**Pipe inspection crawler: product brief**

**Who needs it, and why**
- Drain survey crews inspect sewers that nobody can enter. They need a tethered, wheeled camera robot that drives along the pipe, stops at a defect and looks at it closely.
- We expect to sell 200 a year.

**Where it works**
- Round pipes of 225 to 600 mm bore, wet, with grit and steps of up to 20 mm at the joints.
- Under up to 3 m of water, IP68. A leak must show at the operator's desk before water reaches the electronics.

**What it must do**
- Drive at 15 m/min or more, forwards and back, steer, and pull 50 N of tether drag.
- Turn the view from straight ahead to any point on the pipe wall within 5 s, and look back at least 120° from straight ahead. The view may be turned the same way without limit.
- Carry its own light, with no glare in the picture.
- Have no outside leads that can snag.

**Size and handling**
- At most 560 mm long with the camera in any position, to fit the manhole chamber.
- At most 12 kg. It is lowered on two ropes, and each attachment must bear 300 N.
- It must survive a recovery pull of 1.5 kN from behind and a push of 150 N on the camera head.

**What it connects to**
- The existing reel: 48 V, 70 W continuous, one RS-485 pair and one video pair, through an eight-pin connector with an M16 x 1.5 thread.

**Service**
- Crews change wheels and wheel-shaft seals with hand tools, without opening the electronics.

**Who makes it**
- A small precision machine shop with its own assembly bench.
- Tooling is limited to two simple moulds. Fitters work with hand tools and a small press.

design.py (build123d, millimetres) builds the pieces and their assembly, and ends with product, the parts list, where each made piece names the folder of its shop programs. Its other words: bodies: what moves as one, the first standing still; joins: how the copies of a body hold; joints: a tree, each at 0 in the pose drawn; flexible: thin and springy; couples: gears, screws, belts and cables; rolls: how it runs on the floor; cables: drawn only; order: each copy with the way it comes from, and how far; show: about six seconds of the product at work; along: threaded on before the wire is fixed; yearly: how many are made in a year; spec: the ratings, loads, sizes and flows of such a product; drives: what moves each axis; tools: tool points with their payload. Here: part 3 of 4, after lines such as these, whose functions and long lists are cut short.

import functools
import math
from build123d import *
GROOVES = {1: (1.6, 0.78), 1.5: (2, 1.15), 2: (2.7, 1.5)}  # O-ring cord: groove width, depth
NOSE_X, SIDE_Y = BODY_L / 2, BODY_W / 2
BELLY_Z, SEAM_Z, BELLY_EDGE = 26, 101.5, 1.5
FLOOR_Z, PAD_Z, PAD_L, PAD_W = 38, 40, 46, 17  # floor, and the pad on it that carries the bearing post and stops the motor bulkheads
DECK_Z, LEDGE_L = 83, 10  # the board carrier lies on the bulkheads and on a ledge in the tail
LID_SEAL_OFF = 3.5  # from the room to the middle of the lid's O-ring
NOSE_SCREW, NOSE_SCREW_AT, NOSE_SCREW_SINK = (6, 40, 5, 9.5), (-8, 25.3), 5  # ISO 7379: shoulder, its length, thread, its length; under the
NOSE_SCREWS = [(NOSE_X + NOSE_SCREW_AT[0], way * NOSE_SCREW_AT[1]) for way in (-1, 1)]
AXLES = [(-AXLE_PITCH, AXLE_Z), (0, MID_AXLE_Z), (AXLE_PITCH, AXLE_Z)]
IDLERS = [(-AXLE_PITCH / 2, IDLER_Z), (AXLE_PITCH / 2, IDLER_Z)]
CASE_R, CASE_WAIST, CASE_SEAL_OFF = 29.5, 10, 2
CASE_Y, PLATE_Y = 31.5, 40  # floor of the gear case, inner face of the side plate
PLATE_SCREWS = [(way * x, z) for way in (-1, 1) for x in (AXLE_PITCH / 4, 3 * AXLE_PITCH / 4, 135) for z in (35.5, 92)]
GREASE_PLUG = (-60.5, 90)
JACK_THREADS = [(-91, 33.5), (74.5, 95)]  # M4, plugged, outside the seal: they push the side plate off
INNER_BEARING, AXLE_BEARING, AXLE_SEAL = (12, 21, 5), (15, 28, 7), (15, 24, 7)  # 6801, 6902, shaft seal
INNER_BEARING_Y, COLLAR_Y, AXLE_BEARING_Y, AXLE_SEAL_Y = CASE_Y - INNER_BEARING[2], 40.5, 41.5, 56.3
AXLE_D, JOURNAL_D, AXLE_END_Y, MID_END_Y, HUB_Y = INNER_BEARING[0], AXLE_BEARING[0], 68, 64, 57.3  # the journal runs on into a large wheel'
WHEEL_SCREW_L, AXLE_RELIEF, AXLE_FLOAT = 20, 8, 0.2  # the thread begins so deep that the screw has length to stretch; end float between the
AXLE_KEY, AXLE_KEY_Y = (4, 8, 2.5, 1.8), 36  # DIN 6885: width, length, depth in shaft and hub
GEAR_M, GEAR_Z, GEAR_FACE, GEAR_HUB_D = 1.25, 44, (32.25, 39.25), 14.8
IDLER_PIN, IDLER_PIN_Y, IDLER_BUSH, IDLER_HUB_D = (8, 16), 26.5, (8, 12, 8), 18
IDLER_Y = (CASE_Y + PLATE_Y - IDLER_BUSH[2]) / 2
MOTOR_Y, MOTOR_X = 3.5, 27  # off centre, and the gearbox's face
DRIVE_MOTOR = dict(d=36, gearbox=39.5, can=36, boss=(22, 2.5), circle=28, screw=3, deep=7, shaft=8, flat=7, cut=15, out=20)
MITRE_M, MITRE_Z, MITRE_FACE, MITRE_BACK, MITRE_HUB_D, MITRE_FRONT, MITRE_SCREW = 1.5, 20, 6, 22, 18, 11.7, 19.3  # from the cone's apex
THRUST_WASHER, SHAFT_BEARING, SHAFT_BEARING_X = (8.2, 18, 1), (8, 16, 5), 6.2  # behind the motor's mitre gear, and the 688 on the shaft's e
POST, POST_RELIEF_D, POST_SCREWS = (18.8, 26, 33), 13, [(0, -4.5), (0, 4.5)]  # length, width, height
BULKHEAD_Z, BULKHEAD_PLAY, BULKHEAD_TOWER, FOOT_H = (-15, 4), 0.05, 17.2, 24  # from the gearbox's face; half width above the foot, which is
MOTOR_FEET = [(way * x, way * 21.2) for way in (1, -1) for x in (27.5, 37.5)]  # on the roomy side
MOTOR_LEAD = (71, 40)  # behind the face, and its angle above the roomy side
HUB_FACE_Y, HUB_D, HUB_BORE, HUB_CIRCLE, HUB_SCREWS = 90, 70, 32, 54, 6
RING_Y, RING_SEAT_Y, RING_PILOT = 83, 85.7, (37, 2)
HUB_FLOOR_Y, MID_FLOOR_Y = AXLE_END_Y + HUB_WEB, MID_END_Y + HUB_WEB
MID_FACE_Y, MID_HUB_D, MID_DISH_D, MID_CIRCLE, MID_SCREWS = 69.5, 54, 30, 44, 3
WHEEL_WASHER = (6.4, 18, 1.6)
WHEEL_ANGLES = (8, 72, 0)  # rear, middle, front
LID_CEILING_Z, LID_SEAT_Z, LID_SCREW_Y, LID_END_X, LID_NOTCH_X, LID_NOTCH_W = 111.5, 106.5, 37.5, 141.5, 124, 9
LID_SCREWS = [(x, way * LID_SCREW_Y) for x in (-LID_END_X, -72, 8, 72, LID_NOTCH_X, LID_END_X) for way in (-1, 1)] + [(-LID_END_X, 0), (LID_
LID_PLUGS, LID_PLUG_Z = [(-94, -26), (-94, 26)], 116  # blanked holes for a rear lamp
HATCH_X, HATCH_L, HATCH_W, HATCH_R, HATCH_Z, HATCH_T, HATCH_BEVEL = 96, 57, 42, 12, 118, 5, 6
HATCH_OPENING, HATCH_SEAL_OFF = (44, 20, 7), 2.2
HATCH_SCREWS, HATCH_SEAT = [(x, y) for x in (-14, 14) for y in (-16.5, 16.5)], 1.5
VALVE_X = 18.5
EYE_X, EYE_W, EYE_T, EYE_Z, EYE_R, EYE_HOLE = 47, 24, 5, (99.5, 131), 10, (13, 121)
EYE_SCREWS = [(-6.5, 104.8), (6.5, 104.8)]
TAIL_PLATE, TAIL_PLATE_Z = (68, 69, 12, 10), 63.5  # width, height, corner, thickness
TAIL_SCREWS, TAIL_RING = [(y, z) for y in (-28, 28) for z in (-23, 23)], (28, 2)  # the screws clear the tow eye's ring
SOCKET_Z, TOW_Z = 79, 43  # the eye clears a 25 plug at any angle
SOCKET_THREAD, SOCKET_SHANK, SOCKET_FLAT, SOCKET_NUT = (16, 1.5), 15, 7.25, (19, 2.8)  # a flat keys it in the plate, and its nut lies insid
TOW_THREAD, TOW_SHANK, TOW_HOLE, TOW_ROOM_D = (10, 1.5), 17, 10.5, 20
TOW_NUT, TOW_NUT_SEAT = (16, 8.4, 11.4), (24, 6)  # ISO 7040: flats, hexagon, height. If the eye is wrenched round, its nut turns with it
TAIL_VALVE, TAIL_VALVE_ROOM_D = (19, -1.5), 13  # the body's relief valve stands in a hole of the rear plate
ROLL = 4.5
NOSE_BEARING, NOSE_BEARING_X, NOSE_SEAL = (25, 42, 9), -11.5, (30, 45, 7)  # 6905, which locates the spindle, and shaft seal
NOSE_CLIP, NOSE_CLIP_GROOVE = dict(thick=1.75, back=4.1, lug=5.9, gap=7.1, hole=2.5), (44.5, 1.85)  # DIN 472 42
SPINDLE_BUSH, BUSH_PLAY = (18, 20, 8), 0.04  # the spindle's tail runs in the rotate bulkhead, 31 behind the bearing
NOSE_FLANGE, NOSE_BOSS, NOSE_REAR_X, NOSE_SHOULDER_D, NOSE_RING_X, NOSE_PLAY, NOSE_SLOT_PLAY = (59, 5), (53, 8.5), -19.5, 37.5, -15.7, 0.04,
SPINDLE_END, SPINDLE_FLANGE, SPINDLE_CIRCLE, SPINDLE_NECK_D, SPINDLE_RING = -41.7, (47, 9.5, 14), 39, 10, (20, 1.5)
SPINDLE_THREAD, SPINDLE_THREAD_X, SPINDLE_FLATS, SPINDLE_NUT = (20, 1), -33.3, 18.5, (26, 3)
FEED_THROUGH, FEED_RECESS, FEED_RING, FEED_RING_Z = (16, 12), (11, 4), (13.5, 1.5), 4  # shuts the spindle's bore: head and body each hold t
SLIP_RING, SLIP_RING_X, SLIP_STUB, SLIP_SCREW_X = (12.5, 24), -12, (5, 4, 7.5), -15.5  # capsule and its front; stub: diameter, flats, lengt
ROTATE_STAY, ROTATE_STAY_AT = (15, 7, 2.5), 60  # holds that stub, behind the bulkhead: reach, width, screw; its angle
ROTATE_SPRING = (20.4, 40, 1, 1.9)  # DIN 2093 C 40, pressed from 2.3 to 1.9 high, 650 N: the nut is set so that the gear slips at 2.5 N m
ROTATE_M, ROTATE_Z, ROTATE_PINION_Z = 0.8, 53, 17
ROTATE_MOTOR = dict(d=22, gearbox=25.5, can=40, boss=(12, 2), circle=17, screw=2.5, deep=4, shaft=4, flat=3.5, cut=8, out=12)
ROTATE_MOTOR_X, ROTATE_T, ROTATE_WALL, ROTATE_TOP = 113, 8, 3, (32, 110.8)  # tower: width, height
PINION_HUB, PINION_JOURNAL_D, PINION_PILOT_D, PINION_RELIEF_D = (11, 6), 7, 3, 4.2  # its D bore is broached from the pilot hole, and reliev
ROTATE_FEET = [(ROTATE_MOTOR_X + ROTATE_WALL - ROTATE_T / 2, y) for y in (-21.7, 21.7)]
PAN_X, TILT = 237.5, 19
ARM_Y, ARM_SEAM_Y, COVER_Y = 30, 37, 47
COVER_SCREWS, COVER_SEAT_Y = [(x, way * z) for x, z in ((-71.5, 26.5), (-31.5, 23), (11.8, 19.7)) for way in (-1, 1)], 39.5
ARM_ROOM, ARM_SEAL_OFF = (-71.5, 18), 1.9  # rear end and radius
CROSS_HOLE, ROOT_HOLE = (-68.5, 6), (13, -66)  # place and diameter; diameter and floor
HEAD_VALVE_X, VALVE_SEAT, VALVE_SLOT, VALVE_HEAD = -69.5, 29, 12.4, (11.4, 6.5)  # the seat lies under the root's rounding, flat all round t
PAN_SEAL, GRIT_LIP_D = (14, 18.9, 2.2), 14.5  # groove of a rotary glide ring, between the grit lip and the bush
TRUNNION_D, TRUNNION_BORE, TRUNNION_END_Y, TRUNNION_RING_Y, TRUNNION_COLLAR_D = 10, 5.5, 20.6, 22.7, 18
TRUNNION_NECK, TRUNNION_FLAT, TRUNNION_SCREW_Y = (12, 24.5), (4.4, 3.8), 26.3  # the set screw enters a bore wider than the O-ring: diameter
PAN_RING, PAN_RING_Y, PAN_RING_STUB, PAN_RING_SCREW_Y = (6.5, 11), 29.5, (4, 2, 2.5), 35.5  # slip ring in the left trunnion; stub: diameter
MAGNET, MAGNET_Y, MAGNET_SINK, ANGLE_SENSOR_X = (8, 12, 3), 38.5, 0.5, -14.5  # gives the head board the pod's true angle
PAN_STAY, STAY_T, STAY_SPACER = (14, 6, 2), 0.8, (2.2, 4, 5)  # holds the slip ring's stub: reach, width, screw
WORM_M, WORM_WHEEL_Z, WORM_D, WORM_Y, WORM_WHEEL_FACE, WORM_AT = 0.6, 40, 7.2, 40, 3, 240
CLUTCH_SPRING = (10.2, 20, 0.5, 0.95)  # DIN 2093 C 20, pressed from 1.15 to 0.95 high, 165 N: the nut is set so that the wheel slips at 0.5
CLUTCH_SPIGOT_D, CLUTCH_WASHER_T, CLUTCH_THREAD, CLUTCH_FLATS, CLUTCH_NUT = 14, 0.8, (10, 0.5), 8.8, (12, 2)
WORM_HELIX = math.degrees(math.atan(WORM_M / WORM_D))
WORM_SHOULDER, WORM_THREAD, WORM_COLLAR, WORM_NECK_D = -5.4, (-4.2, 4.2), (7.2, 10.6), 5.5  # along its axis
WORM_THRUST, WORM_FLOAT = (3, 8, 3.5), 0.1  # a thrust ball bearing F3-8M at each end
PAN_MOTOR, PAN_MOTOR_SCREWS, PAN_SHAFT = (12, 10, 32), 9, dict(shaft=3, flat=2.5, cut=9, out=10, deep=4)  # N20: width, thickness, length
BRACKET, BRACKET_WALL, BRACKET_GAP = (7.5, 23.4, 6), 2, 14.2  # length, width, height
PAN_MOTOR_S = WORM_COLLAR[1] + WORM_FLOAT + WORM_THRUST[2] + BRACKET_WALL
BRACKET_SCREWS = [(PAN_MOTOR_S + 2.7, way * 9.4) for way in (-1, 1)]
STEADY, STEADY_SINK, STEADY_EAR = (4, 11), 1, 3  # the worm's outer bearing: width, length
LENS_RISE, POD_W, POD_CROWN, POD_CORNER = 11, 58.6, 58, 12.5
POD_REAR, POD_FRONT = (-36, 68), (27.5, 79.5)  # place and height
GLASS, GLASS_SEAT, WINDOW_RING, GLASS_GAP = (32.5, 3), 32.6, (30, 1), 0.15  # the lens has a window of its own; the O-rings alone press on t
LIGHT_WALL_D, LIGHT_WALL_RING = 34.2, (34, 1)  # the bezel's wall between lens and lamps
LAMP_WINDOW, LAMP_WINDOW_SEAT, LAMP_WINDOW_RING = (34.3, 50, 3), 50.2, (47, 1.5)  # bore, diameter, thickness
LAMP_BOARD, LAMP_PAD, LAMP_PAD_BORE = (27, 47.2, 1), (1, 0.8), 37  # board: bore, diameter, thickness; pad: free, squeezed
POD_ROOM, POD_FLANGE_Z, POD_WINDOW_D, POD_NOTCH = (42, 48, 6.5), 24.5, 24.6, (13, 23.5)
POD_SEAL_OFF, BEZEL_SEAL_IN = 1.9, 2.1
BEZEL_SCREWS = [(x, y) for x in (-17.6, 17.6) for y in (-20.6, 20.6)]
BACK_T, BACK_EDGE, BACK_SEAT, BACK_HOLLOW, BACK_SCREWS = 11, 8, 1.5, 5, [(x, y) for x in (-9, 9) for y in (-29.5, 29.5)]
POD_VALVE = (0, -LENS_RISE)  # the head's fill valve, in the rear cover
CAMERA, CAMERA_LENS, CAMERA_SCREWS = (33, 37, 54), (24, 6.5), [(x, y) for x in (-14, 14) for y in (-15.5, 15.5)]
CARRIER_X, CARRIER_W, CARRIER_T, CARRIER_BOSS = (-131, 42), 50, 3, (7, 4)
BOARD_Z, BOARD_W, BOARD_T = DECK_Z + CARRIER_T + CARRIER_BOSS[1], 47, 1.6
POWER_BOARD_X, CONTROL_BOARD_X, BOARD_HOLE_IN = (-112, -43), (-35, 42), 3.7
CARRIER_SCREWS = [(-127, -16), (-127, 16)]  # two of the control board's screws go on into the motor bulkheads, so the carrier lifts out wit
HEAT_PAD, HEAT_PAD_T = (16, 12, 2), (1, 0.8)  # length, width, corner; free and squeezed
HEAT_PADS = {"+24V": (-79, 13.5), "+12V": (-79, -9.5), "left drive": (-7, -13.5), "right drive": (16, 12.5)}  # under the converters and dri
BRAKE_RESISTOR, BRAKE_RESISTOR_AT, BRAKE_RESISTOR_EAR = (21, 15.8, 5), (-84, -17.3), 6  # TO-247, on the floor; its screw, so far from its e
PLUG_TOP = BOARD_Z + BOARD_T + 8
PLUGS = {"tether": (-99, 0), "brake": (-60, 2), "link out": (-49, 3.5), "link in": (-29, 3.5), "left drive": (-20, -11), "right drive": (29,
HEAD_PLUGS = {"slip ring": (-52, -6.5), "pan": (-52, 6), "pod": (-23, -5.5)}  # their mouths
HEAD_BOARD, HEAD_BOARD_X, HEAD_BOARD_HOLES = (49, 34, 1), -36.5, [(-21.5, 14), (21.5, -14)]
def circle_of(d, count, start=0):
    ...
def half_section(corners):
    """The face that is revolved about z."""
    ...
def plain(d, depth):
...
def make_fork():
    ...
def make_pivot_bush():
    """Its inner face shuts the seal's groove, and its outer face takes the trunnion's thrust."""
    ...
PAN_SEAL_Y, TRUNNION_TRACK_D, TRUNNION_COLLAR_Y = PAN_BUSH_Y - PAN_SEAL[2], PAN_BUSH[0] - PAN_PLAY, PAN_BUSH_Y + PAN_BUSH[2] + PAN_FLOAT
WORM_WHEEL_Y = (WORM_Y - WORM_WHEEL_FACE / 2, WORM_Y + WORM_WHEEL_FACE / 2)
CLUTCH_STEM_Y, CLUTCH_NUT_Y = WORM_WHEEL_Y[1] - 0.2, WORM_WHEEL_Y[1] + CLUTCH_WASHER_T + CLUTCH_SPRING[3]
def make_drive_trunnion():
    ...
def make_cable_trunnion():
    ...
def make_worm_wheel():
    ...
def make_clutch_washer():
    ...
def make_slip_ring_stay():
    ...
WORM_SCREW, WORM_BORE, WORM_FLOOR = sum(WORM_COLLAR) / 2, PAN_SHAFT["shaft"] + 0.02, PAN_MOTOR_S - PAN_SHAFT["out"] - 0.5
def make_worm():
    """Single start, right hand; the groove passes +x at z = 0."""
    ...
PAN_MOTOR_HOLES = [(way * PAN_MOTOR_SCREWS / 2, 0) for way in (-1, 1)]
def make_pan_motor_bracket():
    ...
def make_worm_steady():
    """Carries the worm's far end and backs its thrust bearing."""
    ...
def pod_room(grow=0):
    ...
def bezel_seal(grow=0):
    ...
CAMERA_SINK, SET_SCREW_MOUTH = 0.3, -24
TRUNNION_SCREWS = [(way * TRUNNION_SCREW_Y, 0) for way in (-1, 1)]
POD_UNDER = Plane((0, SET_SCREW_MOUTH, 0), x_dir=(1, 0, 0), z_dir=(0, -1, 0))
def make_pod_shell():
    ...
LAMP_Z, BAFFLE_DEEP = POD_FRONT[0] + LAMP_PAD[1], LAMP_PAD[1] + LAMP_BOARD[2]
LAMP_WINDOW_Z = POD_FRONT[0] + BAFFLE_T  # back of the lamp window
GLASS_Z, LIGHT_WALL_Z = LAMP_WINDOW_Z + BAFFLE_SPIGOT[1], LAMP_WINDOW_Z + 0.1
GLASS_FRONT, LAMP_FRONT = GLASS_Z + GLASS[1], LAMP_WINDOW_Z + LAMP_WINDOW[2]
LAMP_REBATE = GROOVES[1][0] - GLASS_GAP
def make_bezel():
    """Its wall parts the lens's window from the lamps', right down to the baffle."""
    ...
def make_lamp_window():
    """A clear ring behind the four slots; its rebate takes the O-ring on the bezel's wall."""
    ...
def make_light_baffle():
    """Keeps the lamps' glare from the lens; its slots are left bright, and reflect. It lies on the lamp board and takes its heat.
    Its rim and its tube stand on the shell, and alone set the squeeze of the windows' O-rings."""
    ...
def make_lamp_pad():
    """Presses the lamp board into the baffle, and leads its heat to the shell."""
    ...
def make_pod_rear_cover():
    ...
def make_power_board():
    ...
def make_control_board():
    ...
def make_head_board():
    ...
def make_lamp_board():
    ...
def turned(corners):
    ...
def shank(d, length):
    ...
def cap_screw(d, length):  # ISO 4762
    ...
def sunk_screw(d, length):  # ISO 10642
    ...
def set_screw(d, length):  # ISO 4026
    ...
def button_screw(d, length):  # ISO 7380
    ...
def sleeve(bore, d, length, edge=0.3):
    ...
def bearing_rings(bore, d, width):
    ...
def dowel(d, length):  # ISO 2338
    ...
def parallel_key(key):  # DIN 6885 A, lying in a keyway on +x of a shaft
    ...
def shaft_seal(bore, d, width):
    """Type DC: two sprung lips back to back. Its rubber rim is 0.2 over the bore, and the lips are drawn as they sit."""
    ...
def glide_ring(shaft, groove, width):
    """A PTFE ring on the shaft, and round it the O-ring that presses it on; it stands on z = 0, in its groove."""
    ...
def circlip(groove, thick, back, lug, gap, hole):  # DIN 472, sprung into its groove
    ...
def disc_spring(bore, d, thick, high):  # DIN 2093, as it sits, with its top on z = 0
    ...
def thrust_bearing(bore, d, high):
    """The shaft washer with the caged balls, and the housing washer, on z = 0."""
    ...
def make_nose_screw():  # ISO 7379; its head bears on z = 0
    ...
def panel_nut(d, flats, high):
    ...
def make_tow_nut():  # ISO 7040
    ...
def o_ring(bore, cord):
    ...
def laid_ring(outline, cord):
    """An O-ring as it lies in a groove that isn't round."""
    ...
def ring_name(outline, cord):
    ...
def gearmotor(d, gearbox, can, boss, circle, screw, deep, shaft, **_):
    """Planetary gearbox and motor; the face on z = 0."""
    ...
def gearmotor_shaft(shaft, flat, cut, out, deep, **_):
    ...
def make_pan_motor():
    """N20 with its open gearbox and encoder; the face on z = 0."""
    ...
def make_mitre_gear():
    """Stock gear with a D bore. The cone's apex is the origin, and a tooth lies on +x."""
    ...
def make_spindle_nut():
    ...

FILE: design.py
def capsule(d, length, core):
    """A slip ring's turning part; its front on z = 0."""
    return turned([(0, 0), (0, -2 * length / 3), (core / 2 + 0.03, -2 * length / 3), (core / 2 + 0.03, -length), (d / 2, -length, 0.3), (d / 2, 0, 0.3)])


def ring_core(length, d, flats, out):
    """A slip ring's other part, whose stub stands out behind."""
    with BuildPart() as core:
        prism(disc(d), -length, -2 * length / 3)
        prism(two_flats(d, flats), -length - out, -length)
    return core.part


def make_feed_through():
    """Eight pins potted in a plug; the head's leads leave from its recess."""
    (d, length), (recess, deep) = FEED_THROUGH, FEED_RECESS
    r = d / 2 - 0.02
    return turned([(0, 0), (r, 0, 0.3), *shaft_groove(r, FEED_RING_Z), (r, length, 0.2), (recess / 2, length), (recess / 2, length - deep), (0, length - deep)])


def make_brake_resistor():
    """Its screw is the origin, and its leads point to +x."""
    length, width, thick = BRAKE_RESISTOR
    with BuildPart() as resistor:
        prism(rounded_box(length, width, 0.5, (length / 2 - BRAKE_RESISTOR_EAR, 0)), 0, thick)
        for way in (-1, 1):
            prism(rounded_box(8, 1.5, 0.2, (length - BRAKE_RESISTOR_EAR + 3, way * 5.08)), 2.2, 3)
        holes(Plane.XY.offset(thick), [(0, 0)], plain(3.6, thick))
    return resistor.part

def make_camera():
    """Zoom block; its front on z = 0."""
    width, height, length = CAMERA
    d, out = CAMERA_LENS
    with BuildPart() as camera:
        prism(rounded_box(width, height, 1.5), -length, 0)
        revolve(half_section([(0, 0), (d / 2, 0), (d / 2, out, 0.5), (d / 2 - 2, out), (d / 2 - 3, out - 1.5), (0, out - 0.8)]), Axis.Z)
        holes(Plane.XY, CAMERA_SCREWS, plain(2, 5))
    return camera.part


def make_tether_socket():
    """Sealed bulkhead connector with eight pins and a key; its flange bears on z = 0."""
    with BuildPart() as socket:
        revolve(half_section([(0, -SOCKET_SHANK), (SOCKET_THREAD[0] / 2, -SOCKET_SHANK, 1), (SOCKET_THREAD[0] / 2, 0), (9.5, 0), (9.5, 16, 0.8), (7.5, 16, 0.4), (7.5, 7), (0, 7)]), Axis.Z)
        pocket(disc(20) - one_flat(18, SOCKET_FLAT), -SOCKET_SHANK, 0)
        prism(hexagon(22) & disc(24.5), 0, 4)
        for pin in circle_of(8.5, 7, 90) + [(0, 0)]:
            prism(disc(1.5, pin), 7, 13)
        prism(rounded_box(2.4, 3, 0.5, (0, -7)), 7, 15)
    return socket.part


def make_tow_eye():  # DIN 580 M10
    with BuildPart() as eye:
        revolve(half_section([*shank(TOW_THREAD[0], TOW_SHANK), (TOW_THREAD[0] / 2, 0), (12.5, 0), (12.5, 3.6), (2.8, 8), (0, 8)]), Axis.Z)
        with Locations(Location((0, 0, 22.5), (90, 0, 0))):
            Torus(17.5, 5)
    return eye.part


def make_fill_valve():
    with BuildPart() as valve:
        revolve(half_section([*shank(5, 6), (2.5, 0), (4.2, 0), (3.4, 8.5), (0, 8.5)]), Axis.Z)
        fillet(valve.edges().group_by(Axis.Z)[-1], 2.2)
    return valve.part


def make_relief_valve():
    d, high = VALVE_HEAD
    with BuildPart() as valve:
        revolve(half_section([*shank(5, 5), (2.5, 0), (d / 2, 0), (d / 2, high, 0.6), (0, high)]), Axis.Z)
        with Locations((0, 0, high)):
            Box(1.4, 12, 2, mode=Mode.SUBTRACT)
    return valve.part


# ================================================================ places
def meshed(angle, centre, other, teeth=GEAR_Z, other_teeth=GEAR_Z):
    """The angle of the other gear that puts it in mesh."""
    toward = math.degrees(math.atan2(other[1] - centre[1], other[0] - centre[0]))
    return toward + 180 + (toward - angle) * teeth / other_teeth + 180 / other_teeth


def train_angles():
    """Of the five gears of a side, along its own x."""
    centres, pitch, angles = sorted(AXLES + IDLERS), 360 / GEAR_Z, [WHEEL_ANGLES[2]]
    for k in (3, 2, 1, 0):
        angle = meshed(angles[0], centres[k + 1], centres[k])
        angles.insert(0, angle - pitch * round((angle - WHEEL_ANGLES[k // 2]) / pitch))
    return angles


def at(frame, points, z=0, over=False):
    """Places on a frame's plane; over turns them upside down."""
    frame = frame.location if isinstance(frame, Plane) else frame
    return [frame * Pos(x, y, z) * Rot(X=180 * over) for x, y in points]


def lifted(frames, z, over=False):
    return [frame * Pos(Z=z) * Rot(X=180 * over) for frame in frames]


def radial(frame, r, z):
    """A set screw that stands on +x of a shaft."""
    return frame * ON_X.offset(r).location * Pos(0, z)


TRAIN = train_angles()
AXLE_SEATS = [side * Pos(*centre) for side in SIDES for centre in AXLES]  # right rear, middle, front; left front, middle, rear
AXLE_FRAMES = [frame * Rot(Z=angle) for frame, angle in zip(AXLE_SEATS, 2 * TRAIN[::2])]
IDLER_FRAMES = [side * Pos(*centre) * Rot(Z=angle) for side in SIDES for centre, angle in zip(IDLERS, TRAIN[1::2])]
ENDS, MIDDLES = (0, 2, 3, 5), (1, 4)
END_FRAMES, MIDDLE_FRAMES = [AXLE_FRAMES[k] for k in ENDS], [AXLE_FRAMES[k] for k in MIDDLES]
MOTOR_SHAFTS = [motor * Rot(Z=TRAIN[2] + 180 / MITRE_Z) for motor in MOTORS]
MITRES = lifted(MOTOR_SHAFTS, MOTOR_X, over=True) + lifted(MIDDLE_FRAMES, MOTOR_Y)
PINION = ROTATE_SHAFT * Rot(Z=meshed(90 + ROLL, (0, 0), (0, 1), ROTATE_Z, ROTATE_PINION_Z))
WORM = WORM_AXIS * Rot(Z=WORM_WHEEL_Z * ((WORM_AT - TILT) % (360 / WORM_WHEEL_Z) - 1))
WORM_SEAT = ARMS[0] * WORM_UNIT * Pos(Z=ARM_SEAM_Y)
PAN_MOTOR_FACE = WORM_AXIS * Pos(Z=PAN_MOTOR_S) * Rot(X=180)
HATCH = Pos(HATCH_X, 0, HATCH_Z)
EYES = [side * Pos(way * EYE_X, 0, SIDE_Y) for side, way in zip(SIDES, (1, -1))]
TAIL_FACE = TAIL.offset(TAIL_PLATE[3]).location
WORLD = Location()
SHAFT_ENDS = lifted(MOTORS, MOTOR_X - SHAFT_BEARING_X - SHAFT_BEARING[2])
WORM_THRUSTS = [WORM_AXIS * Pos(Z=WORM_SHOULDER - WORM_THRUST[2]), WORM_AXIS * Pos(Z=PAN_MOTOR_S - BRACKET_WALL) * Rot(X=180)]
BRIDGE_SEAT = ROTATE_SHAFT * Pos(Z=ROTATE_WALL) * Rot(X=90)
STAY_Y = ARM_SEAM_Y + STAY_SPACER[2]
ROTATE_STAY_SEAT = ROTATE_UNIT * Pos(Z=ROTATE_WALL - ROTATE_T - STAY_T) * Rot(Z=ROTATE_STAY_AT)
WHEEL_SEATS = [frame * Pos(Z=MID_FLOOR_Y if k in MIDDLES else HUB_FLOOR_Y) for k, frame in enumerate(AXLE_FRAMES)]
FILL_VALVES = [HATCH * Pos(VALVE_X, 0, HATCH_T), LENS * Pos(*POD_VALVE, POD_REAR[0] - BACK_T) * Rot(X=180)]  # body, head
RELIEF_VALVES = [FORK * Pos(HEAD_VALVE_X, 0, VALVE_SEAT), TAIL.location * Pos(*TAIL_VALVE)]  # head, body

LID_SEAL, PLATE_SEAL, HATCH_SEAL = room_outline(LID_SEAL_OFF), gear_case(CASE_SEAL_OFF), hatch_opening(HATCH_SEAL_OFF)
ARM_SEAL, POD_SEAL, BEZEL_SEAL = arm_room(ARM_SEAL_OFF), pod_room(POD_SEAL_OFF), bezel_seal()
NOSE_RING, POD_RING = (42.5, 1.5), (7.5, 1.5)
HALF_GROOVE = {cord: deep / 2 for cord, (_, deep) in GROOVES.items()}

if __name__ == "__main__":
    inner_bearing, axle_bearing, nose_bearing, shaft_bearing = (bearing_rings(*size) for size in (INNER_BEARING, AXLE_BEARING, NOSE_BEARING, SHAFT_BEARING))
    worm_thrust, thrust_washer, rotate_washer, heat_pad, nose_screw = thrust_bearing(*WORM_THRUST), sleeve(*THRUST_WASHER, 0.1), make_rotate_washer(), make_heat_pad(), make_nose_screw()
    side_plate, plate_seal, lifting_eye, motor_bulkhead = make_side_plate(), laid_ring(PLATE_SEAL, 1.5), make_lifting_eye(), make_motor_bulkhead()
    drive_motor, drive_shaft, mitre_gear = gearmotor(**DRIVE_MOTOR), gearmotor_shaft(**DRIVE_MOTOR), make_mitre_gear()
    end_axle, middle_axle, axle_gear, idler_gear = make_end_axle(), make_middle_axle(), make_axle_gear(), make_idler_gear()
    axle_key, axle_seal, idler_pin = parallel_key(AXLE_KEY), shaft_seal(*AXLE_SEAL), dowel(*IDLER_PIN)
    idler_bush = sleeve(IDLER_BUSH[0] + 0.04, IDLER_BUSH[1] + 0.035, IDLER_BUSH[2])  # s7 outside; its fitting mandrel sizes the bore to run on the m6 pin
    wheel_hub, wheel_ring, large_tyre, wheel_washer = make_wheel_hub(), make_wheel_ring(), make_tyre(), sleeve(*WHEEL_WASHER, 0.1)
    middle_hub, middle_ring, middle_tyre, ring_screw, wheel_screw = make_middle_hub(), make_middle_ring(), make_middle_tyre(), button_screw(3, 20), button_screw(6, WHEEL_SCREW_L)
    arm_cover, arm_seal, pod_ring, pivot_seal = make_arm_cover(), laid_ring(ARM_SEAL, 1.5), o_ring(*POD_RING), glide_ring(TRUNNION_TRACK_D, *PAN_SEAL[1:])
    pivot_bush, fill_valve, relief_valve = make_pivot_bush(), make_fill_valve(), make_relief_valve()
    assembly = Compound(children=[
        WORLD * make_body(),  # Body-1
        WORLD * make_lid(),  # Lid-1
        Pos(Z=SEAM_Z - HALF_GROOVE[2]) * laid_ring(LID_SEAL, 2),  # Lid seal-1
        *[place * cap_screw(3, 10) for place in at(WORLD, LID_SCREWS, LID_SEAT_Z)],  # Lid screw
        *[place * cap_screw(3, 4) for place in at(WORLD, LID_PLUGS, LID_PLUG_Z)],  # Blanking screw
        HATCH * make_front_cover(),  # Front cover-1
        HATCH * Pos(Z=HALF_GROOVE[1.5]) * laid_ring(HATCH_SEAL, 1.5),  # Front cover seal-1
        *[place * cap_screw(2.5, 5) for place in at(HATCH, HATCH_SCREWS, HATCH_SEAT)],  # Front cover screw
        *[place * fill_valve for place in FILL_VALVES],  # Fill valve
        *[place * relief_valve for place in RELIEF_VALVES],  # Relief valve
        *[place * lifting_eye for place in EYES],  # Lifting eye
        *[place * sunk_screw(3, 12) for eye in EYES for place in at(eye, EYE_SCREWS, EYE_T)],  # Eye screw
        TAIL.location * make_rear_plate(),  # Rear plate-1
        TAIL.location * Pos(0, SOCKET_Z - TAIL_PLATE_Z, HALF_GROOVE[2]) * o_ring(*TAIL_RING),  # Rear plate seal-1
        *[place * cap_screw(5, 20) for place in at(TAIL_FACE, TAIL_SCREWS)],  # Rear plate screw
        TAIL_FACE * Pos(0, SOCKET_Z - TAIL_PLATE_Z) * make_tether_socket(),  # Tether socket-1
        TAIL.location * Pos(0, SOCKET_Z - TAIL_PLATE_Z) * Rot(X=180) * panel_nut(SOCKET_THREAD[0], *SOCKET_NUT),  # Socket nut-1
        TAIL_FACE * Pos(0, TOW_Z - TAIL_PLATE_Z) * make_tow_eye(),  # Tow eye-1
        TAIL.location * Pos(0, TOW_Z - TAIL_PLATE_Z, TOW_NUT_SEAT[1]) * Rot(X=180) * make_tow_nut(),  # Tow eye nut-1
        Pos(Z=DECK_Z) * make_board_carrier(),  # Board carrier-1
        *[place * sunk_screw(3, 8) for place in at(WORLD, CARRIER_SCREWS, DECK_Z + CARRIER_T)],  # Carrier screw
        Pos(sum(POWER_BOARD_X) / 2, 0, BOARD_Z) * make_power_board(),  # Power board-1
        Pos(sum(CONTROL_BOARD_X) / 2, 0, BOARD_Z) * make_control_board(),  # Control board-1
        *[place * cap_screw(2.5, 8) for place in at(WORLD, TAPPED_POSTS, BOARD_Z + BOARD_T)],  # Board screw
        *[place * cap_screw(2.5, 16) for place in at(WORLD, THROUGH_POSTS, BOARD_Z + BOARD_T)],  # Long board screw
        *[place * heat_pad for place in at(WORLD, HEAT_PADS.values(), BOARD_Z - HEAT_PAD_T[0])],  # Heat pad
        Pos(*BRAKE_RESISTOR_AT, FLOOR_Z) * make_brake_resistor(),  # Brake resistor-1
        Pos(*BRAKE_RESISTOR_AT, FLOOR_Z + BRAKE_RESISTOR[2]) * cap_screw(3, 10),  # Brake resistor screw-1

        *[place * motor_bulkhead for place in MOTORS],  # Motor bulkhead
        *[place * drive_motor for place in MOTORS],  # Drive motor
        *[place * drive_shaft for place in MOTOR_SHAFTS],  # Drive motor shaft
        *[place * sunk_screw(3, 8) for motor in MOTORS for place in at(motor, gearbox_holes(DRIVE_MOTOR), BULKHEAD_Z[1])],  # Drive motor screw
        *[place * cap_screw(4, 30) for place in at(WORLD, MOTOR_FEET, FLOOR_Z + FOOT_H)],  # Bulkhead screw
        *[place * thrust_washer for place in lifted(MOTORS, BULKHEAD_Z[1])],  # Mitre thrust washer
        Pos(Z=PAD_Z) * make_bearing_post(),  # Bearing post-1
        *[place * cap_screw(4, 40) for place in at(WORLD, POST_SCREWS, PAD_Z + POST[2])],  # Post screw
        *[place * shaft_bearing[0] for place in SHAFT_ENDS],  # Shaft bearing inner
        *[place * shaft_bearing[1] for place in SHAFT_ENDS],  # Shaft bearing outer
        *[place * mitre_gear for place in MITRES],  # Mitre gear
        *[radial(place, MITRE_HUB_D / 2, MITRE_SCREW) * set_screw(3, 6) for place in MITRES],  # Mitre screw
        *[place * inner_bearing[0] for place in lifted(AXLE_SEATS, INNER_BEARING_Y)],  # Body bearing inner
        *[place * inner_bearing[1] for place in lifted(AXLE_SEATS, INNER_BEARING_Y)],  # Body bearing outer
        *[place * axle_bearing[0] for place in lifted(AXLE_SEATS, AXLE_BEARING_Y)],  # Axle bearing inner
        *[place * axle_bearing[1] for place in lifted(AXLE_SEATS, AXLE_BEARING_Y)],  # Axle bearing outer
        *[place * axle_seal for place in lifted(AXLE_SEATS, AXLE_SEAL_Y, over=True)],  # Axle seal
        *[place * end_axle for place in END_FRAMES],  # End axle
        *[place * middle_axle for place in MIDDLE_FRAMES],  # Middle axle
        *[place * Pos(AXLE_D / 2 - AXLE_KEY[2], 0, AXLE_KEY_Y) * axle_key for place in AXLE_FRAMES],  # Axle key
        *[place * axle_gear for place in AXLE_FRAMES],  # Axle gear
        *[place * idler_pin for place in lifted(IDLER_FRAMES, IDLER_PIN_Y)],  # Idler pin
        *[place * idler_bush for place in lifted(IDLER_FRAMES, IDLER_Y)],  # Idler bush
        *[place * idler_gear for place in IDLER_FRAMES],  # Idler gear
        *[place * side_plate for place in SIDES],  # Side plate
        *[place * plate_seal for place in lifted(SIDES, PLATE_Y + HALF_GROOVE[1.5])],  # Side plate seal
        *[place * sunk_screw(3, 10) for side in SIDES for place in at(side, PLATE_SCREWS, SIDE_Y)],  # Side plate screw
        *[side * Pos(*GREASE_PLUG, SIDE_Y) * sunk_screw(3, 5) for side in SIDES],  # Grease plug
        *[place * set_screw(4, 4) for side in SIDES for place in at(side, JACK_THREADS, SIDE_Y)],  # Jack plug

        *[place * wheel_hub for place in END_FRAMES],  # Wheel hub
        *[place * large_tyre for place in END_FRAMES],  # Tyre
        *[place * wheel_ring for place in END_FRAMES],  # Wheel ring
        *[place * cap_screw(4, 20) for wheel in END_FRAMES for place in at(wheel, circle_of(HUB_CIRCLE, HUB_SCREWS), RING_SEAT_Y)],  # Wheel ring screw
        *[place * middle_hub for place in MIDDLE_FRAMES],  # Middle hub
        *[place * middle_tyre for place in MIDDLE_FRAMES],  # Middle tyre
        *[place * middle_ring for place in MIDDLE_FRAMES],  # Middle ring
        *[place * ring_screw for wheel in MIDDLE_FRAMES for place in at(wheel, circle_of(MID_CIRCLE, MID_SCREWS), MID_FACE_Y)],  # Middle ring screw
        *[place * wheel_washer for place in WHEEL_SEATS],  # Wheel washer
        *[place * wheel_screw for place in lifted(END_FRAMES, HUB_FLOOR_Y + WHEEL_WASHER[2])],  # Wheel screw
        *[place * cap_screw(6, WHEEL_SCREW_L) for place in lifted(MIDDLE_FRAMES, MID_FLOOR_Y + WHEEL_WASHER[2])],  # Middle wheel screw

        NOSE.location * make_nose_housing(),  # Nose housing-1
        NOSE.offset(NOSE_RING_X).location * o_ring(*NOSE_RING),  # Nose housing seal-1
        *[place * nose_screw for place in at(WORLD, NOSE_SCREWS, SEAM_Z - NOSE_SCREW_SINK)],  # Nose screw
        NOSE.offset(NOSE_BEARING_X).location * nose_bearing[0],  # Spindle bearing inner-1
        NOSE.offset(NOSE_BEARING_X).location * nose_bearing[1],  # Spindle bearing outer-1
        NOSE.offset(NOSE_CLIP_X + 0.05).location * circlip(NOSE_CLIP_GROOVE[0], **NOSE_CLIP),  # Bearing circlip-1
        NOSE.offset(NOSE_BOSS[1]).location * Rot(X=180) * shaft_seal(*NOSE_SEAL),  # Spindle seal-1
        SPINDLE * make_spindle(),  # Spindle-1
        SPINDLE * make_bearing_spacer(),  # Bearing spacer-1
        *[SPINDLE * Pos(Z=x) * rotate_washer for x in ROTATE_WASHERS_X],  # Rotate washer
        SPINDLE * make_rotate_gear(),  # Rotate gear-1
        SPINDLE * Pos(Z=ROTATE_NUT_X) * Rot(X=180) * disc_spring(*ROTATE_SPRING),  # Rotate spring-1
        SPINDLE * Pos(Z=ROTATE_NUT_X - SPINDLE_NUT[1]) * make_spindle_nut(),  # Spindle nut-1
        SPINDLE * Pos(Z=SLIP_RING_X) * capsule(*SLIP_RING, SLIP_STUB[0]),  # Slip ring capsule-1
        NOSE.offset(SLIP_RING_X).location * Rot(Z=ROTATE_STAY_AT) * ring_core(SLIP_RING[1], *SLIP_STUB),  # Slip ring core-1
        radial(SPINDLE * Rot(Z=180), SLIP_RING[0] / 2 + 6, SLIP_SCREW_X) * set_screw(3, 6),  # Slip ring screw-1
        SPINDLE * Pos(Z=FEED_X) * make_feed_through(),  # Feed-through-1
        SPINDLE * Pos(Z=FEED_X + FEED_RING_Z) * o_ring(*FEED_RING),  # Feed-through seal-1
        SPINDLE * Pos(Z=SPINDLE_FLANGE[2] + HALF_GROOVE[1.5]) * o_ring(*SPINDLE_RING),  # Spindle flange seal-1
        *[place * sunk_screw(3, 10) for place in at(SPINDLE, circle_of(SPINDLE_CIRCLE, 4, 45), SPINDLE_FLANGE[1], over=True)],  # Spindle screw
        ROTATE_UNIT * make_rotate_bulkhead(),  # Rotate bulkhead-1
        *[place * cap_screw(4, 30) for place in at(WORLD, ROTATE_FEET, FLOOR_Z + FOOT_H)],  # Rotate bulkhead screw
        ROTATE_SHAFT * gearmotor(**ROTATE_MOTOR),  # Rotate motor-1
        PINION * gearmotor_shaft(**ROTATE_MOTOR),  # Rotate motor shaft-1
        *[place * cap_screw(2.5, 6) for place in at(ROTATE_SHAFT, gearbox_holes(ROTATE_MOTOR), ROTATE_WALL)],  # Rotate motor screw
        PINION * make_rotate_pinion(),  # Rotate pinion-1
        radial(PINION, PINION_HUB[0] / 2, PINION_SCREW) * set_screw(3, 4),  # Pinion screw-1
        BRIDGE_SEAT * make_pinion_bridge(),  # Pinion bridge-1
        *[place * cap_screw(2.5, 12) for place in at(ROTATE_SHAFT, BRIDGE_SCREWS, ROTATE_WALL - ROTATE_T, over=True)],  # Bridge screw
        ROTATE_UNIT * Pos(Z=ROTATE_WALL - ROTATE_T) * sleeve(SPINDLE_BUSH[0] + BUSH_PLAY, SPINDLE_BUSH[1] + BUSH_PLAY, SPINDLE_BUSH[2]),  # Spindle bush-1
        ROTATE_STAY_SEAT * make_rotate_stay(),  # Rotate stay-1
        ROTATE_STAY_SEAT * Pos(ROTATE_STAY[0], 0) * Rot(X=180) * cap_screw(2.5, 5),  # Rotate stay screw-1

        FORK * make_fork(),  # Fork-1
        *[place * arm_cover for place in ARMS],  # Arm cover
        *[place * arm_seal for place in lifted(ARMS, ARM_SEAM_Y - HALF_GROOVE[1.5])],  # Arm cover seal
        *[place * cap_screw(2.5, 6) for arm in ARMS for place in at(arm, COVER_SCREWS, COVER_SEAT_Y)],  # Arm cover screw
        *[place * pivot_bush for place in ARMS],  # Pivot bush
        WORM_SEAT * make_pan_motor_bracket(),  # Pan motor bracket-1
        *[place * cap_screw(2, 10) for place in at(WORM_SEAT, BRACKET_SCREWS, BRACKET[2])],  # Bracket screw
        WORM_SEAT * make_worm_steady(),  # Worm steady-1
        WORM_SEAT * Pos(*STEADY_SCREW, STEADY_EAR - STEADY_SINK) * cap_screw(2, 6),  # Steady screw-1
        PAN_MOTOR_FACE * make_pan_motor(),  # Pan motor-1
        WORM * Pos(Z=PAN_MOTOR_S) * Rot(Z=90) * Rot(X=180) * gearmotor_shaft(**PAN_SHAFT),  # Pan motor shaft-1
        *[place * sunk_screw(1.6, 3) for place in at(PAN_MOTOR_FACE, PAN_MOTOR_HOLES, BRACKET_WALL)],  # Pan motor screw
        WORM * make_worm(),  # Worm-1
        radial(WORM * Rot(Z=90), 4, WORM_SCREW) * set_screw(2, 3),  # Worm screw-1
        *[place * worm_thrust[0] for place in WORM_THRUSTS],  # Worm thrust inner
        *[place * worm_thrust[1] for place in WORM_THRUSTS],  # Worm thrust outer
        ARMS[1] * Pos(HEAD_BOARD_X, 0, ARM_SEAM_Y) * make_head_board(),  # Head board-1
        *[place * cap_screw(2, 4) for place in at(ARMS[1], head_board_screws(), ARM_SEAM_Y + HEAD_BOARD[2])],  # Head board screw
        ARMS[1] * Pos(PAN_STAY[0], 0, ARM_SEAM_Y) * sleeve(*STAY_SPACER, 0.1),  # Stay spacer-1
        ARMS[1] * Pos(Z=STAY_Y) * make_slip_ring_stay(),  # Slip ring stay-1
        ARMS[1] * Pos(PAN_STAY[0], 0, STAY_Y + STAY_T) * cap_screw(2, 10),  # Stay screw-1
        ARMS[1] * Pos(Z=PAN_RING_Y) * Rot(X=180) * ring_core(PAN_RING[1], *PAN_RING_STUB),  # Pan slip ring core-1
        *[place * pivot_seal for place in lifted(ARMS, PAN_SEAL_Y)],  # Pivot seal

        TRUNNIONS[0] * make_drive_trunnion(),  # Drive trunnion-1
        TRUNNIONS[1] * make_cable_trunnion(),  # Cable trunnion-1
        *[place * pod_ring for place in lifted(TRUNNIONS, TRUNNION_RING_Y)],  # Trunnion seal

        *[place * set_screw(3, 6) for place in at(LENS * POD_UNDER.location, TRUNNION_SCREWS, SET_SCREW_MOUTH + LENS_RISE + TRUNNION_FLAT[0] + 6)],  # Trunnion screw
        TRUNNIONS[0] * make_worm_wheel(),  # Worm wheel-1
        TRUNNIONS[0] * Pos(Z=WORM_WHEEL_Y[1]) * make_clutch_washer(),  # Clutch washer-1
        TRUNNIONS[0] * Pos(Z=CLUTCH_NUT_Y) * disc_spring(*CLUTCH_SPRING),  # Clutch spring-1
        TRUNNIONS[0] * Pos(Z=CLUTCH_NUT_Y) * panel_nut(CLUTCH_THREAD[0], *CLUTCH_NUT),  # Clutch nut-1
        TRUNNIONS[1] * Pos(Z=PAN_RING_Y) * Rot(X=180) * capsule(*PAN_RING, PAN_RING_STUB[0]),  # Pan slip ring capsule-1
        radial(TRUNNIONS[1] * Rot(Z=90), PAN_RING[0] / 2 + 3, PAN_RING_SCREW_Y) * set_screw(2, 3),  # Pan slip ring screw-1
        TRUNNIONS[1] * Pos(Z=MAGNET_Y) * sleeve(*MAGNET, 0.15),  # Pan magnet-1
        LENS * make_pod_shell(),  # Pod shell-1
        LENS * Pos(Z=POD_FLANGE_Z) * make_camera(),  # Camera-1
        *[place * sunk_screw(2, 6) for place in at(LENS, CAMERA_SCREWS, POD_FRONT[0] - CAMERA_SINK)],  # Camera screw
        LENS * Pos(Z=LAMP_Z - LAMP_PAD[0]) * make_lamp_pad(),  # Lamp pad-1
        LENS * Pos(Z=LAMP_Z) * make_lamp_board(),  # Lamp board-1
        LENS * Pos(Z=POD_FRONT[0]) * make_light_baffle(),  # Light baffle-1
        LENS * Pos(Z=GLASS_Z) * turned([(0, 0), (GLASS[0] / 2, 0, 0.2), (GLASS[0] / 2, GLASS[1], 0.2), (0, GLASS[1])]),  # Window-1
        LENS * Pos(Z=GLASS_FRONT + HALF_GROOVE[1]) * o_ring(*WINDOW_RING),  # Window seal-1
        LENS * Pos(Z=LAMP_WINDOW_Z) * make_lamp_window(),  # Lamp window-1
        LENS * Pos(Z=LAMP_FRONT + HALF_GROOVE[1.5]) * o_ring(*LAMP_WINDOW_RING),  # Lamp window seal-1
        LENS * Pos(Z=LAMP_FRONT - LAMP_REBATE / 2) * o_ring(*LIGHT_WALL_RING),  # Light wall seal-1
        LENS * make_bezel(),  # Bezel-1
        LENS * Pos(Z=POD_FRONT[0] - HALF_GROOVE[1.5]) * laid_ring(BEZEL_SEAL, 1.5),  # Bezel seal-1
        *[place * cap_screw(2, 8) for place in at(LENS, BEZEL_SCREWS, POD_FLANGE_Z, over=True)],  # Bezel screw
        LENS * make_pod_rear_cover(),  # Pod rear cover-1
        LENS * Pos(Z=POD_REAR[0] + HALF_GROOVE[1.5]) * laid_ring(POD_SEAL, 1.5),  # Pod rear seal-1
        *[place * cap_screw(2.5, 5) for place in at(LENS, BACK_SCREWS, POD_REAR[0] - BACK_SEAT, over=True)],  # Pod rear screw
    ])


# ================================================================ product
def point(frame, x=0, y=0, z=0):
    return [round(v, 4) for v in (frame * Pos(x, y, z)).position]


def way(frame, x=0, y=0, z=1):
    return [round(v, 5) for v in ((frame * Pos(x, y, z)).position - frame.position).normalized()]


def copies(name, first, count=1):
    return [f"{name}-{k}" for k in range(first, first + count)]


def made(material, finish, *names):
    return {name: {"folder": name.lower().replace(" ", "_"), "material": material, "finish": finish} for name in names}


def stainless(size, *names):
    return {name: {"bought": size, "material": "stainless steel A2", "finish": "stainless steel"} for name in names}


def unit(name, material, finish, grams, threads=None):
    return {"bought": name, "material": material, "finish": finish, "grams": grams, **({"threads": threads} if threads else {})}


def thread(male, d, pitch, start, end):
    return [{"male": male, "d": d, "pitch": pitch, "from": list(start), "to": list(end)}]


def round_seal(ring):
    return {"bought": f"ORING {ring[0]:g}x{ring[1]:g}", "material": "rubber NBR", "finish": "black rubber"}


def laid_seal(outline, cord):
    return unit(ring_name(outline, cord), "rubber NBR", "black rubber", round(outline.face().outer_wire().length * cord**2 / 1000, 1))


def put(names, towards=None, travel=30):
    return {"put": [names] if isinstance(names, str) else names, **({"from": towards, "travel": travel} if towards else {})}


def pair(bearing, k):
    return [f"{bearing} inner-{k}", f"{bearing} outer-{k}"]


def back(direction):
    return [-v for v in direction]


UP, AHEAD, ASTERN = [0, 0, 1], [1, 0, 0], [-1, 0, 0]
OUT, ARM_OUT, VIEW = [way(side) for side in SIDES], [way(arm) for arm in ARMS], way(LENS)
AXLE_BODIES = ["right rear wheel", "right middle wheel", "right front wheel", "left front wheel", "left middle wheel", "left rear wheel"]
IDLER_BODIES = ["right rear idler", "right front idler", "left front idler", "left rear idler"]
MOTOR_BODIES = ["right motor", "left motor"]


def axle_name(k):
    return f"End axle-{ENDS.index(k) + 1}" if k in ENDS else f"Middle axle-{MIDDLES.index(k) + 1}"


def wheel_copies(k):
    """Hub, tyre, ring and the ring's screws."""
    if k in ENDS:
        n = ENDS.index(k)
        return [f"{name}-{n + 1}" for name in ("Wheel hub", "Tyre", "Wheel ring")] + copies("Wheel ring screw", HUB_SCREWS * n + 1, HUB_SCREWS)
    n = MIDDLES.index(k)
    return [f"{name}-{n + 1}" for name in ("Middle hub", "Middle tyre", "Middle ring")] + copies("Middle ring screw", MID_SCREWS * n + 1, MID_SCREWS)


def wheel_screw_name(k):
    return f"Wheel screw-{ENDS.index(k) + 1}" if k in ENDS else f"Middle wheel screw-{MIDDLES.index(k) + 1}"


def axle_copies(k):
    mitre = [f"{name}-{MIDDLES.index(k) + 3}" for name in ("Mitre gear", "Mitre screw")] if k in MIDDLES else []
    return [axle_name(k), wheel_screw_name(k), *wheel_copies(k), *mitre] + [f"{name}-{k + 1}" for name in ("Axle key", "Axle gear", "Body bearing inner", "Axle bearing inner", "Wheel washer")]


def gear_train(side):
    """From the front wheel back, and from the middle axle to its motor."""
    axles, idlers = ((2, 1, 0), (1, 0)) if side == 0 else ((3, 4, 5), (2, 3))
    on_axles, on_idlers = [(AXLE_BODIES[k], f"Axle gear-{k + 1}") for k in axles], [(IDLER_BODIES[k], f"Idler gear-{k + 1}") for k in idlers]
    row = [on_axles[0], on_idlers[0], on_axles[1], on_idlers[1], on_axles[2]]
    return [{"follows": b[0], "drive": a[0], "ratio": -1, "between": [b[1], a[1]]} for a, b in zip(row, row[1:])] + [
        {"follows": MOTOR_BODIES[side], "drive": row[2][0], "ratio": 1, "between": [f"Mitre gear-{side + 1}", f"Mitre gear-{side + 3}"]}]


def hinge(name, on, frame, axis, z=0, moves=None, **more):
    return {"name": name, "type": "hinge", "on": on, "moves": moves or name, "at": point(frame, z=z), "axis": axis, **more}


def motor_steps(side):
    n, nose = side + 1, way(MOTORS[side])
    return [{"group": f"drive {n}", "steps": [
        put(f"Motor bulkhead-{n}"), put([f"Drive motor-{n}", f"Drive motor shaft-{n}"], back(nose)), put(copies("Drive motor screw", 4 * side + 1, 4), nose),
        put(f"Mitre thrust washer-{n}", nose), put(f"Mitre gear-{n}", nose), put(f"Mitre screw-{n}", way(MITRES[side], 1, 0, 0), 15)]},
        {"put": [f"@drive {n}"], "path": [[-5 * v for v in nose], [0, 0, 80]]}, put(copies("Bulkhead screw", 2 * side + 1, 2), UP, 80)]


def gear_case_steps(side):
    n, out, axles, steps = side + 1, OUT[side], range(3 * side, 3 * side + 3), []
    steps += [{"put": [f"Mitre gear-{side + 3}"], "path": [[6 * v for v in way(MOTORS[side])], [0, 0, 70]]}]
    for k in axles:
        steps += [{"group": f"axle {k + 1}", "steps": [put(axle_name(k)), put(f"Axle key-{k + 1}", way(AXLE_FRAMES[k], 1, 0, 0), 15), put(f"Axle gear-{k + 1}", back(out), 35)]}, put(f"@axle {k + 1}", out, 40)]
    steps.append(put(f"Mitre screw-{side + 3}", way(MITRES[side + 2], 1, 0, 0), 50))
    for k in (2 * side + 1, 2 * side + 2):
        steps += [{"group": f"idler {k}", "steps": [put(f"Idler gear-{k}"), put(f"Idler bush-{k}", out, 15)]}, put(f"@idler {k}", out, 40)]
    return steps + [
        {"group": f"side {n}", "steps": [put(f"Side plate-{n}"), *[put(pair("Axle bearing", k + 1), back(out)) for k in axles], put(f"Side plate seal-{n}", back(out), 10)]},
        put(f"@side {n}", out, 40), put(copies("Side plate screw", len(PLATE_SCREWS) * side + 1, len(PLATE_SCREWS)), out), put(f"Grease plug-{n}", out),
        put(copies("Jack plug", 2 * side + 1, 2), out), put(copies("Axle seal", 3 * side + 1, 3), out)]


def wheel_steps(k):
    out, (hub, rubber, ring, *screws) = OUT[k // 3], wheel_copies(k)
    onto = out if k in ENDS else back(out)
    return [{"group": f"wheel {k + 1}", "steps": [put(hub), put(rubber, onto), put(ring, onto), put(screws, out)]},
            put(f"@wheel {k + 1}", out, 50), put(f"Wheel washer-{k + 1}", out, 35), put(wheel_screw_name(k), out, 45)]


CLUTCH = [f"{name}-1" for name in ("Worm wheel", "Clutch washer", "Clutch spring", "Clutch nut")]
ROTATE_CLUTCH = ["Bearing spacer-1", "Rotate washer-1", "Rotate gear-1", "Rotate washer-2", "Rotate spring-1", "Spindle nut-1"]
ALONG_WORM, POD_DOWN = way(WORM_AXIS), way(LENS, 0, -1, 0)


def behind_pod(names, back_by, towards, travel=30):
    """Between the pod's back and the fork's root."""
    return {"put": names, "path": [[round(-back_by * v, 3) for v in VIEW], [round(travel * v, 3) for v in towards]]}


POD_STEPS = [
    put("Pod shell-1"), put("Camera-1", back(VIEW), 80), put(copies("Camera screw", 1, 4), VIEW), put("Bezel seal-1", VIEW, 10),
    {"group": "face", "steps": [put("Bezel-1"), *[put(name, back(VIEW), 15) for name in ("Window seal-1", "Window-1", "Light wall seal-1", "Lamp window seal-1", "Lamp window-1", "Light baffle-1", "Lamp board-1", "Lamp pad-1")]]},
    put("@face", VIEW), put(copies("Bezel screw", 1, 4), back(VIEW), 80), put("Pod rear seal-1", back(VIEW), 10)]
PAN_DRIVE_STEPS = [
    put("Pan motor bracket-1"), put(["Pan motor-1", "Pan motor shaft-1"], ALONG_WORM, 20), put(copies("Pan motor screw", 1, 2), back(ALONG_WORM), 15),
    put(pair("Worm thrust", 2), back(ALONG_WORM), 15), put("Worm-1", back(ALONG_WORM), 15), put("Worm screw-1", way(WORM, 0, 1, 0), 10),
    put(pair("Worm thrust", 1), back(ALONG_WORM), 15), put("Worm steady-1", back(ALONG_WORM), 15)]
HEAD_STEPS = [
    put("Fork-1"), put("Relief valve-1", way(FORK)), *[put(names, ARM_OUT[k]) for k in (0, 1) for names in (f"Pivot seal-{k + 1}", f"Pivot bush-{k + 1}")],
    {"group": "pod", "steps": POD_STEPS}, put("@pod", AHEAD, 110),
    {"group": "trunnion 1", "steps": [put("Drive trunnion-1"), put("Trunnion seal-1", ARM_OUT[1], 10), *[put(name, ARM_OUT[0], 15) for name in CLUTCH]]},  # the clutch is set on the bench
    {"group": "trunnion 2", "steps": [put("Cable trunnion-1"), put("Trunnion seal-2", ARM_OUT[0], 10), put("Pan magnet-1", ARM_OUT[1], 10),
                                      put(["Pan slip ring capsule-1", "Pan slip ring core-1"], ARM_OUT[1], 20), put("Pan slip ring screw-1", back(POD_DOWN), 10)]},
    *[put(f"@trunnion {k + 1}", ARM_OUT[k]) for k in (0, 1)], put(copies("Trunnion screw", 1, 2), POD_DOWN),
    # The slip ring's leads are plugged to camera and lamps through the open back. The pod still swings freely, and is turned to drive the cover's screws
    {"group": "pod back", "steps": [put("Pod rear cover-1"), put("Fill valve-2", back(VIEW), 15)]},
    behind_pod(["@pod back"], 1, POD_DOWN, 90), behind_pod(copies("Pod rear screw", 1, 4)[::2], 20, POD_DOWN), behind_pod(copies("Pod rear screw", 1, 4)[1::2], 12.4, way(FORK)),
    {"group": "pan drive", "steps": PAN_DRIVE_STEPS},
    put("@pan drive", way(WORM_SEAT, -math.tan(math.radians(WORM_HELIX)), 0, 1), 20), put(copies("Bracket screw", 1, 2), ARM_OUT[0]), put("Steady screw-1", ARM_OUT[0]),
    *[put(names, ARM_OUT[1]) for names in ("Stay spacer-1", "Slip ring stay-1", "Stay screw-1", "Head board-1", copies("Head board screw", 1, 2))],
    {"group": "spindle", "steps": [put("Spindle-1"), put(["Slip ring capsule-1", "Slip ring core-1"], ASTERN, 40), put("Slip ring screw-1", back(way(FORK))),
                                   {"group": "feed-through", "steps": [put("Feed-through-1"), put("Feed-through seal-1", ASTERN, 10)]}, put("@feed-through", AHEAD)]},
    put("Spindle flange seal-1", ASTERN, 10), put("@spindle", ASTERN), put(copies("Spindle screw", 1, 4), ASTERN, 60),
    {"group": "nose", "steps": [put("Nose housing-1"), put(pair("Spindle bearing", 1), AHEAD), put("Bearing circlip-1", AHEAD), put("Spindle seal-1", AHEAD), put("Nose housing seal-1", ASTERN)]},
    put("@nose", ASTERN, 60), *[put(name, ASTERN, 40) for name in ROTATE_CLUTCH],
    *[put(names, ARM_OUT[k]) for k in (0, 1) for names in (f"Arm cover seal-{k + 1}", f"Arm cover-{k + 1}", copies("Arm cover screw", len(COVER_SCREWS) * k + 1, len(COVER_SCREWS)))]]


def run(body, frame, *stations):
    """Points of a cable, each (x, y, z, dx, dy, dz) in the frame."""
    return [[body, point(frame, *s[:3]), way(frame, *s[3:])] for s in stations]


def plug(name, upward):
    return (*PLUGS[name], PLUG_TOP, 0, 0, 1 if upward else -1)


def head_plug(name, dx):
    return (*HEAD_PLUGS[name], ARM_SEAM_Y + HEAD_BOARD[2] + 1.5, dx, 0, 0)


def motor_lead(side):
    """Out of the motor's side, and round toward the middle of the body."""
    (behind, angle), r = MOTOR_LEAD, DRIVE_MOTOR["d"] / 2
    return run("chassis", MOTORS[side] * Rot(Z=180 - angle), (r, 0, -behind, 1, 0, 0), (r + 9.5, 0, 9.5 - behind, 0, 0, 1))


def cable(d, colour, *runs):
    return {"d": d, "finish": f"{colour} plastic", "through": [station for part in runs for station in part]}


CROSS_X, WIRE_Y, CAMERA_BACK = CROSS_HOLE[0], ARM_SEAM_Y + HEAD_BOARD[2] + 1.5, POD_FLANGE_Z - CAMERA[2]
STUB_END_X, ROTATE_REAR_X = NOSE_X + SLIP_RING_X - SLIP_RING[1] - SLIP_STUB[2], ROTATE_MOTOR_X - ROTATE_MOTOR["gearbox"] - ROTATE_MOTOR["can"]
STUB_END_Y, RESISTOR_LEAD_X = PAN_RING_Y + PAN_RING[1] + PAN_RING_STUB[2], BRAKE_RESISTOR_AT[0] - BRAKE_RESISTOR_EAR + BRAKE_RESISTOR[0] + 7
DRIVE_UNIT = "brushless planetary gear motor 36 mm, 24 V, 20 W, 139:1, 46 rpm, 3.2 N m, Hall sensors"
ROTATE_DRIVE_UNIT = "planetary gear motor 22 mm, 24 V, 25 rpm, 0.5 N m, 1 N m for seconds, encoder"
PAN_DRIVE_UNIT = "spur gear motor 12 x 10 mm, 12 V, 200 rpm, 0.03 N m, encoder with side lead"
SLIP_RING_UNIT = "capsule slip ring 12.5 x 24, 8 ways, 2 A, gold contacts"
PAN_RING_UNIT = "capsule slip ring 6.5 x 11, 6 ways, 1 A, gold contacts"
WORM_THRUST_UNIT, NOSE_BEARING_UNIT = "thrust ball bearing F3-8M, 3 x 8 x 3.5", "ball bearing 6905-2RS, 25 x 42 x 9"

product = {
    "name": "Pipe inspection crawler",
    "yearly": 200,
    "pieces": {
        **made("aluminium 6061-T6", "aluminium", "Body", "Lid", "Front cover", "Side plate", "Motor bulkhead", "Rotate bulkhead", "Wheel hub", "Wheel ring", "Middle hub", "Middle ring",
               "Bearing post", "Board carrier", "Nose housing", "Fork", "Arm cover", "Pod shell", "Bezel", "Pod rear cover"),
        **made("stainless steel 316", "stainless steel", "End axle", "Middle axle", "Spindle", "Drive trunnion", "Cable trunnion"),  # from cold-drawn bar
        **made("stainless steel 303", "stainless steel", "Bearing spacer", "Worm", "Rotate pinion"),
        **made("stainless spring steel 301", "stainless steel", "Clutch washer", "Rotate washer", "Slip ring stay", "Rotate stay"),
        **made("silicone", "grey rubber", "Lamp pad", "Heat pad"),  # gap pads, filled to conduct 1.5 W/m K and adhesive on one side
        **made("stainless steel 304", "stainless steel", "Rear plate", "Lifting eye"),
        **made("alloy steel 42CrMo4", "blackened steel", "Axle gear", "Idler gear"),
        **made("phosphor bronze", "bronze", "Rotate gear", "Worm wheel", "Worm steady", "Pan motor bracket", "Pinion bridge", "Pivot bush"),
        **made("PC", "clear", "Lamp window"),
        **made("rubber NBR", "black rubber", "Tyre", "Middle tyre"),
        **made("aluminium 6061-T6", "black anodised aluminium", "Light baffle"),
        **made("FR4", "green plastic", "Power board", "Control board", "Head board"),
        **made("FR4", "white plastic", "Lamp board"),
        **stainless("ISO4762 M2x4", "Head board screw"), **stainless("ISO4762 M2x6", "Steady screw"),
        **stainless("ISO4762 M2x8", "Bezel screw"), **stainless("ISO4762 M2x10", "Bracket screw", "Stay screw"), **stainless("ISO4762 M2.5x5", "Front cover screw", "Pod rear screw", "Rotate stay screw"),
        **stainless("ISO4762 M2.5x6", "Rotate motor screw", "Arm cover screw"), **stainless("ISO4762 M2.5x8", "Board screw"),
        **stainless("ISO4762 M3x4", "Blanking screw"), **stainless("ISO4762 M3x10", "Lid screw", "Brake resistor screw"), **stainless("ISO4762 M4x20", "Wheel ring screw"),
        **stainless("ISO4762 M5x20", "Rear plate screw"), **stainless("ISO7380 M6x20", "Wheel screw"), **stainless("ISO4762 M6x20", "Middle wheel screw"), **stainless("ISO7380 M3x20", "Middle ring screw"),
        **stainless("ISO10642 M2x6", "Camera screw"), **stainless("ISO10642 M3x8", "Carrier screw", "Drive motor screw"),
        **stainless("ISO10642 M3x10", "Side plate screw", "Spindle screw"), **stainless("ISO10642 M3x12", "Eye screw"),
        **stainless("ISO4026 M2x3", "Worm screw", "Pan slip ring screw"), **stainless("ISO4026 M3x4", "Pinion screw"), **stainless("ISO4026 M3x6", "Mitre screw", "Slip ring screw", "Trunnion screw"),
        **stainless("ISO4762 M4x30", "Bulkhead screw", "Rotate bulkhead screw"), **stainless("ISO4762 M4x40", "Post screw"), **stainless("ISO4026 M4x4", "Jack plug"),
        **stainless("ISO4762 M2.5x12", "Bridge screw"), **stainless("ISO4762 M2.5x16", "Long board screw"), **stainless("ISO7040 M10", "Tow eye nut"),
        "Pan motor screw": unit("countersunk socket screw M1.6x3", "stainless steel A2", "stainless steel", 0.06, thread(True, 1.6, 0.35, (0, 0, -1), (0, 0, -3))),
        "Nose screw": unit("shoulder screw 6 x 40, M5, ISO 7379, stainless A2", "stainless steel A2", "stainless steel", 12.5, thread(True, 5, 0.8, (0, 0, -NOSE_SCREW[1]), (0, 0, -NOSE_SCREW[1] - NOSE_SCREW[3]))),
        "Grease plug": unit("countersunk sealing screw M3x5, NBR ring under the head", "stainless steel A2", "stainless steel", 0.4, thread(True, 3, 0.5, (0, 0, -1.9), (0, 0, -5))),
        "Idler pin": {"bought": "ISO2338 8x16"},
        **{f"{name} {ring}": {"bought": f"BEARING {size}"} for name, size in (("Body bearing", 6801), ("Axle bearing", 6902), ("Shaft bearing", 688)) for ring in ("inner", "outer")},
        "Spindle bearing inner": unit(NOSE_BEARING_UNIT, "bearing steel", "steel", 16), "Spindle bearing outer": unit(NOSE_BEARING_UNIT, "bearing steel", "steel", 26),
        "Bearing circlip": {**unit("bore circlip DIN 472 42 x 1.75, groove 44.5 x 1.85", "spring steel", "blackened spring steel", 5.4), "flexible": True},
        "Spindle bush": unit("wrapped composite bush 18 x 20 x 8", "steel", "zinc steel", 3.5),
        "Worm thrust inner": unit(WORM_THRUST_UNIT, "bearing steel", "steel", 0.6), "Worm thrust outer": unit(WORM_THRUST_UNIT, "bearing steel", "steel", 0.3),
        "Mitre thrust washer": unit("thrust washer 8 x 18 x 1, bronze, faced with PTFE", "bronze", "bronze", 1.7),
        "Idler bush": unit("sintered bronze bush 8 x 12 x 8", "sintered bronze SINT-A50, oil-soaked", "bronze", 3.3),
        "Axle key": unit("parallel key DIN6885 A 4 x 4 x 8, steel C45", "steel C45", "bright steel", 0.9),
        "Wheel washer": unit("large washer ISO7093 M6, 18 x 1.6, stainless A2", "stainless steel A2", "stainless steel", 2.8),
        "Clutch spring": {**unit("disc spring DIN 2093 C, 20 x 10.2 x 0.5, 254 N, free height 1.15", "spring steel 51CrV4", "phosphated, dark grey", 0.9), "flexible": True},
        "Rotate spring": {**unit("disc spring DIN 2093 C, 40 x 20.4 x 1, 1020 N, free height 2.3", "spring steel 51CrV4", "phosphated, dark grey", 7.3), "flexible": True},
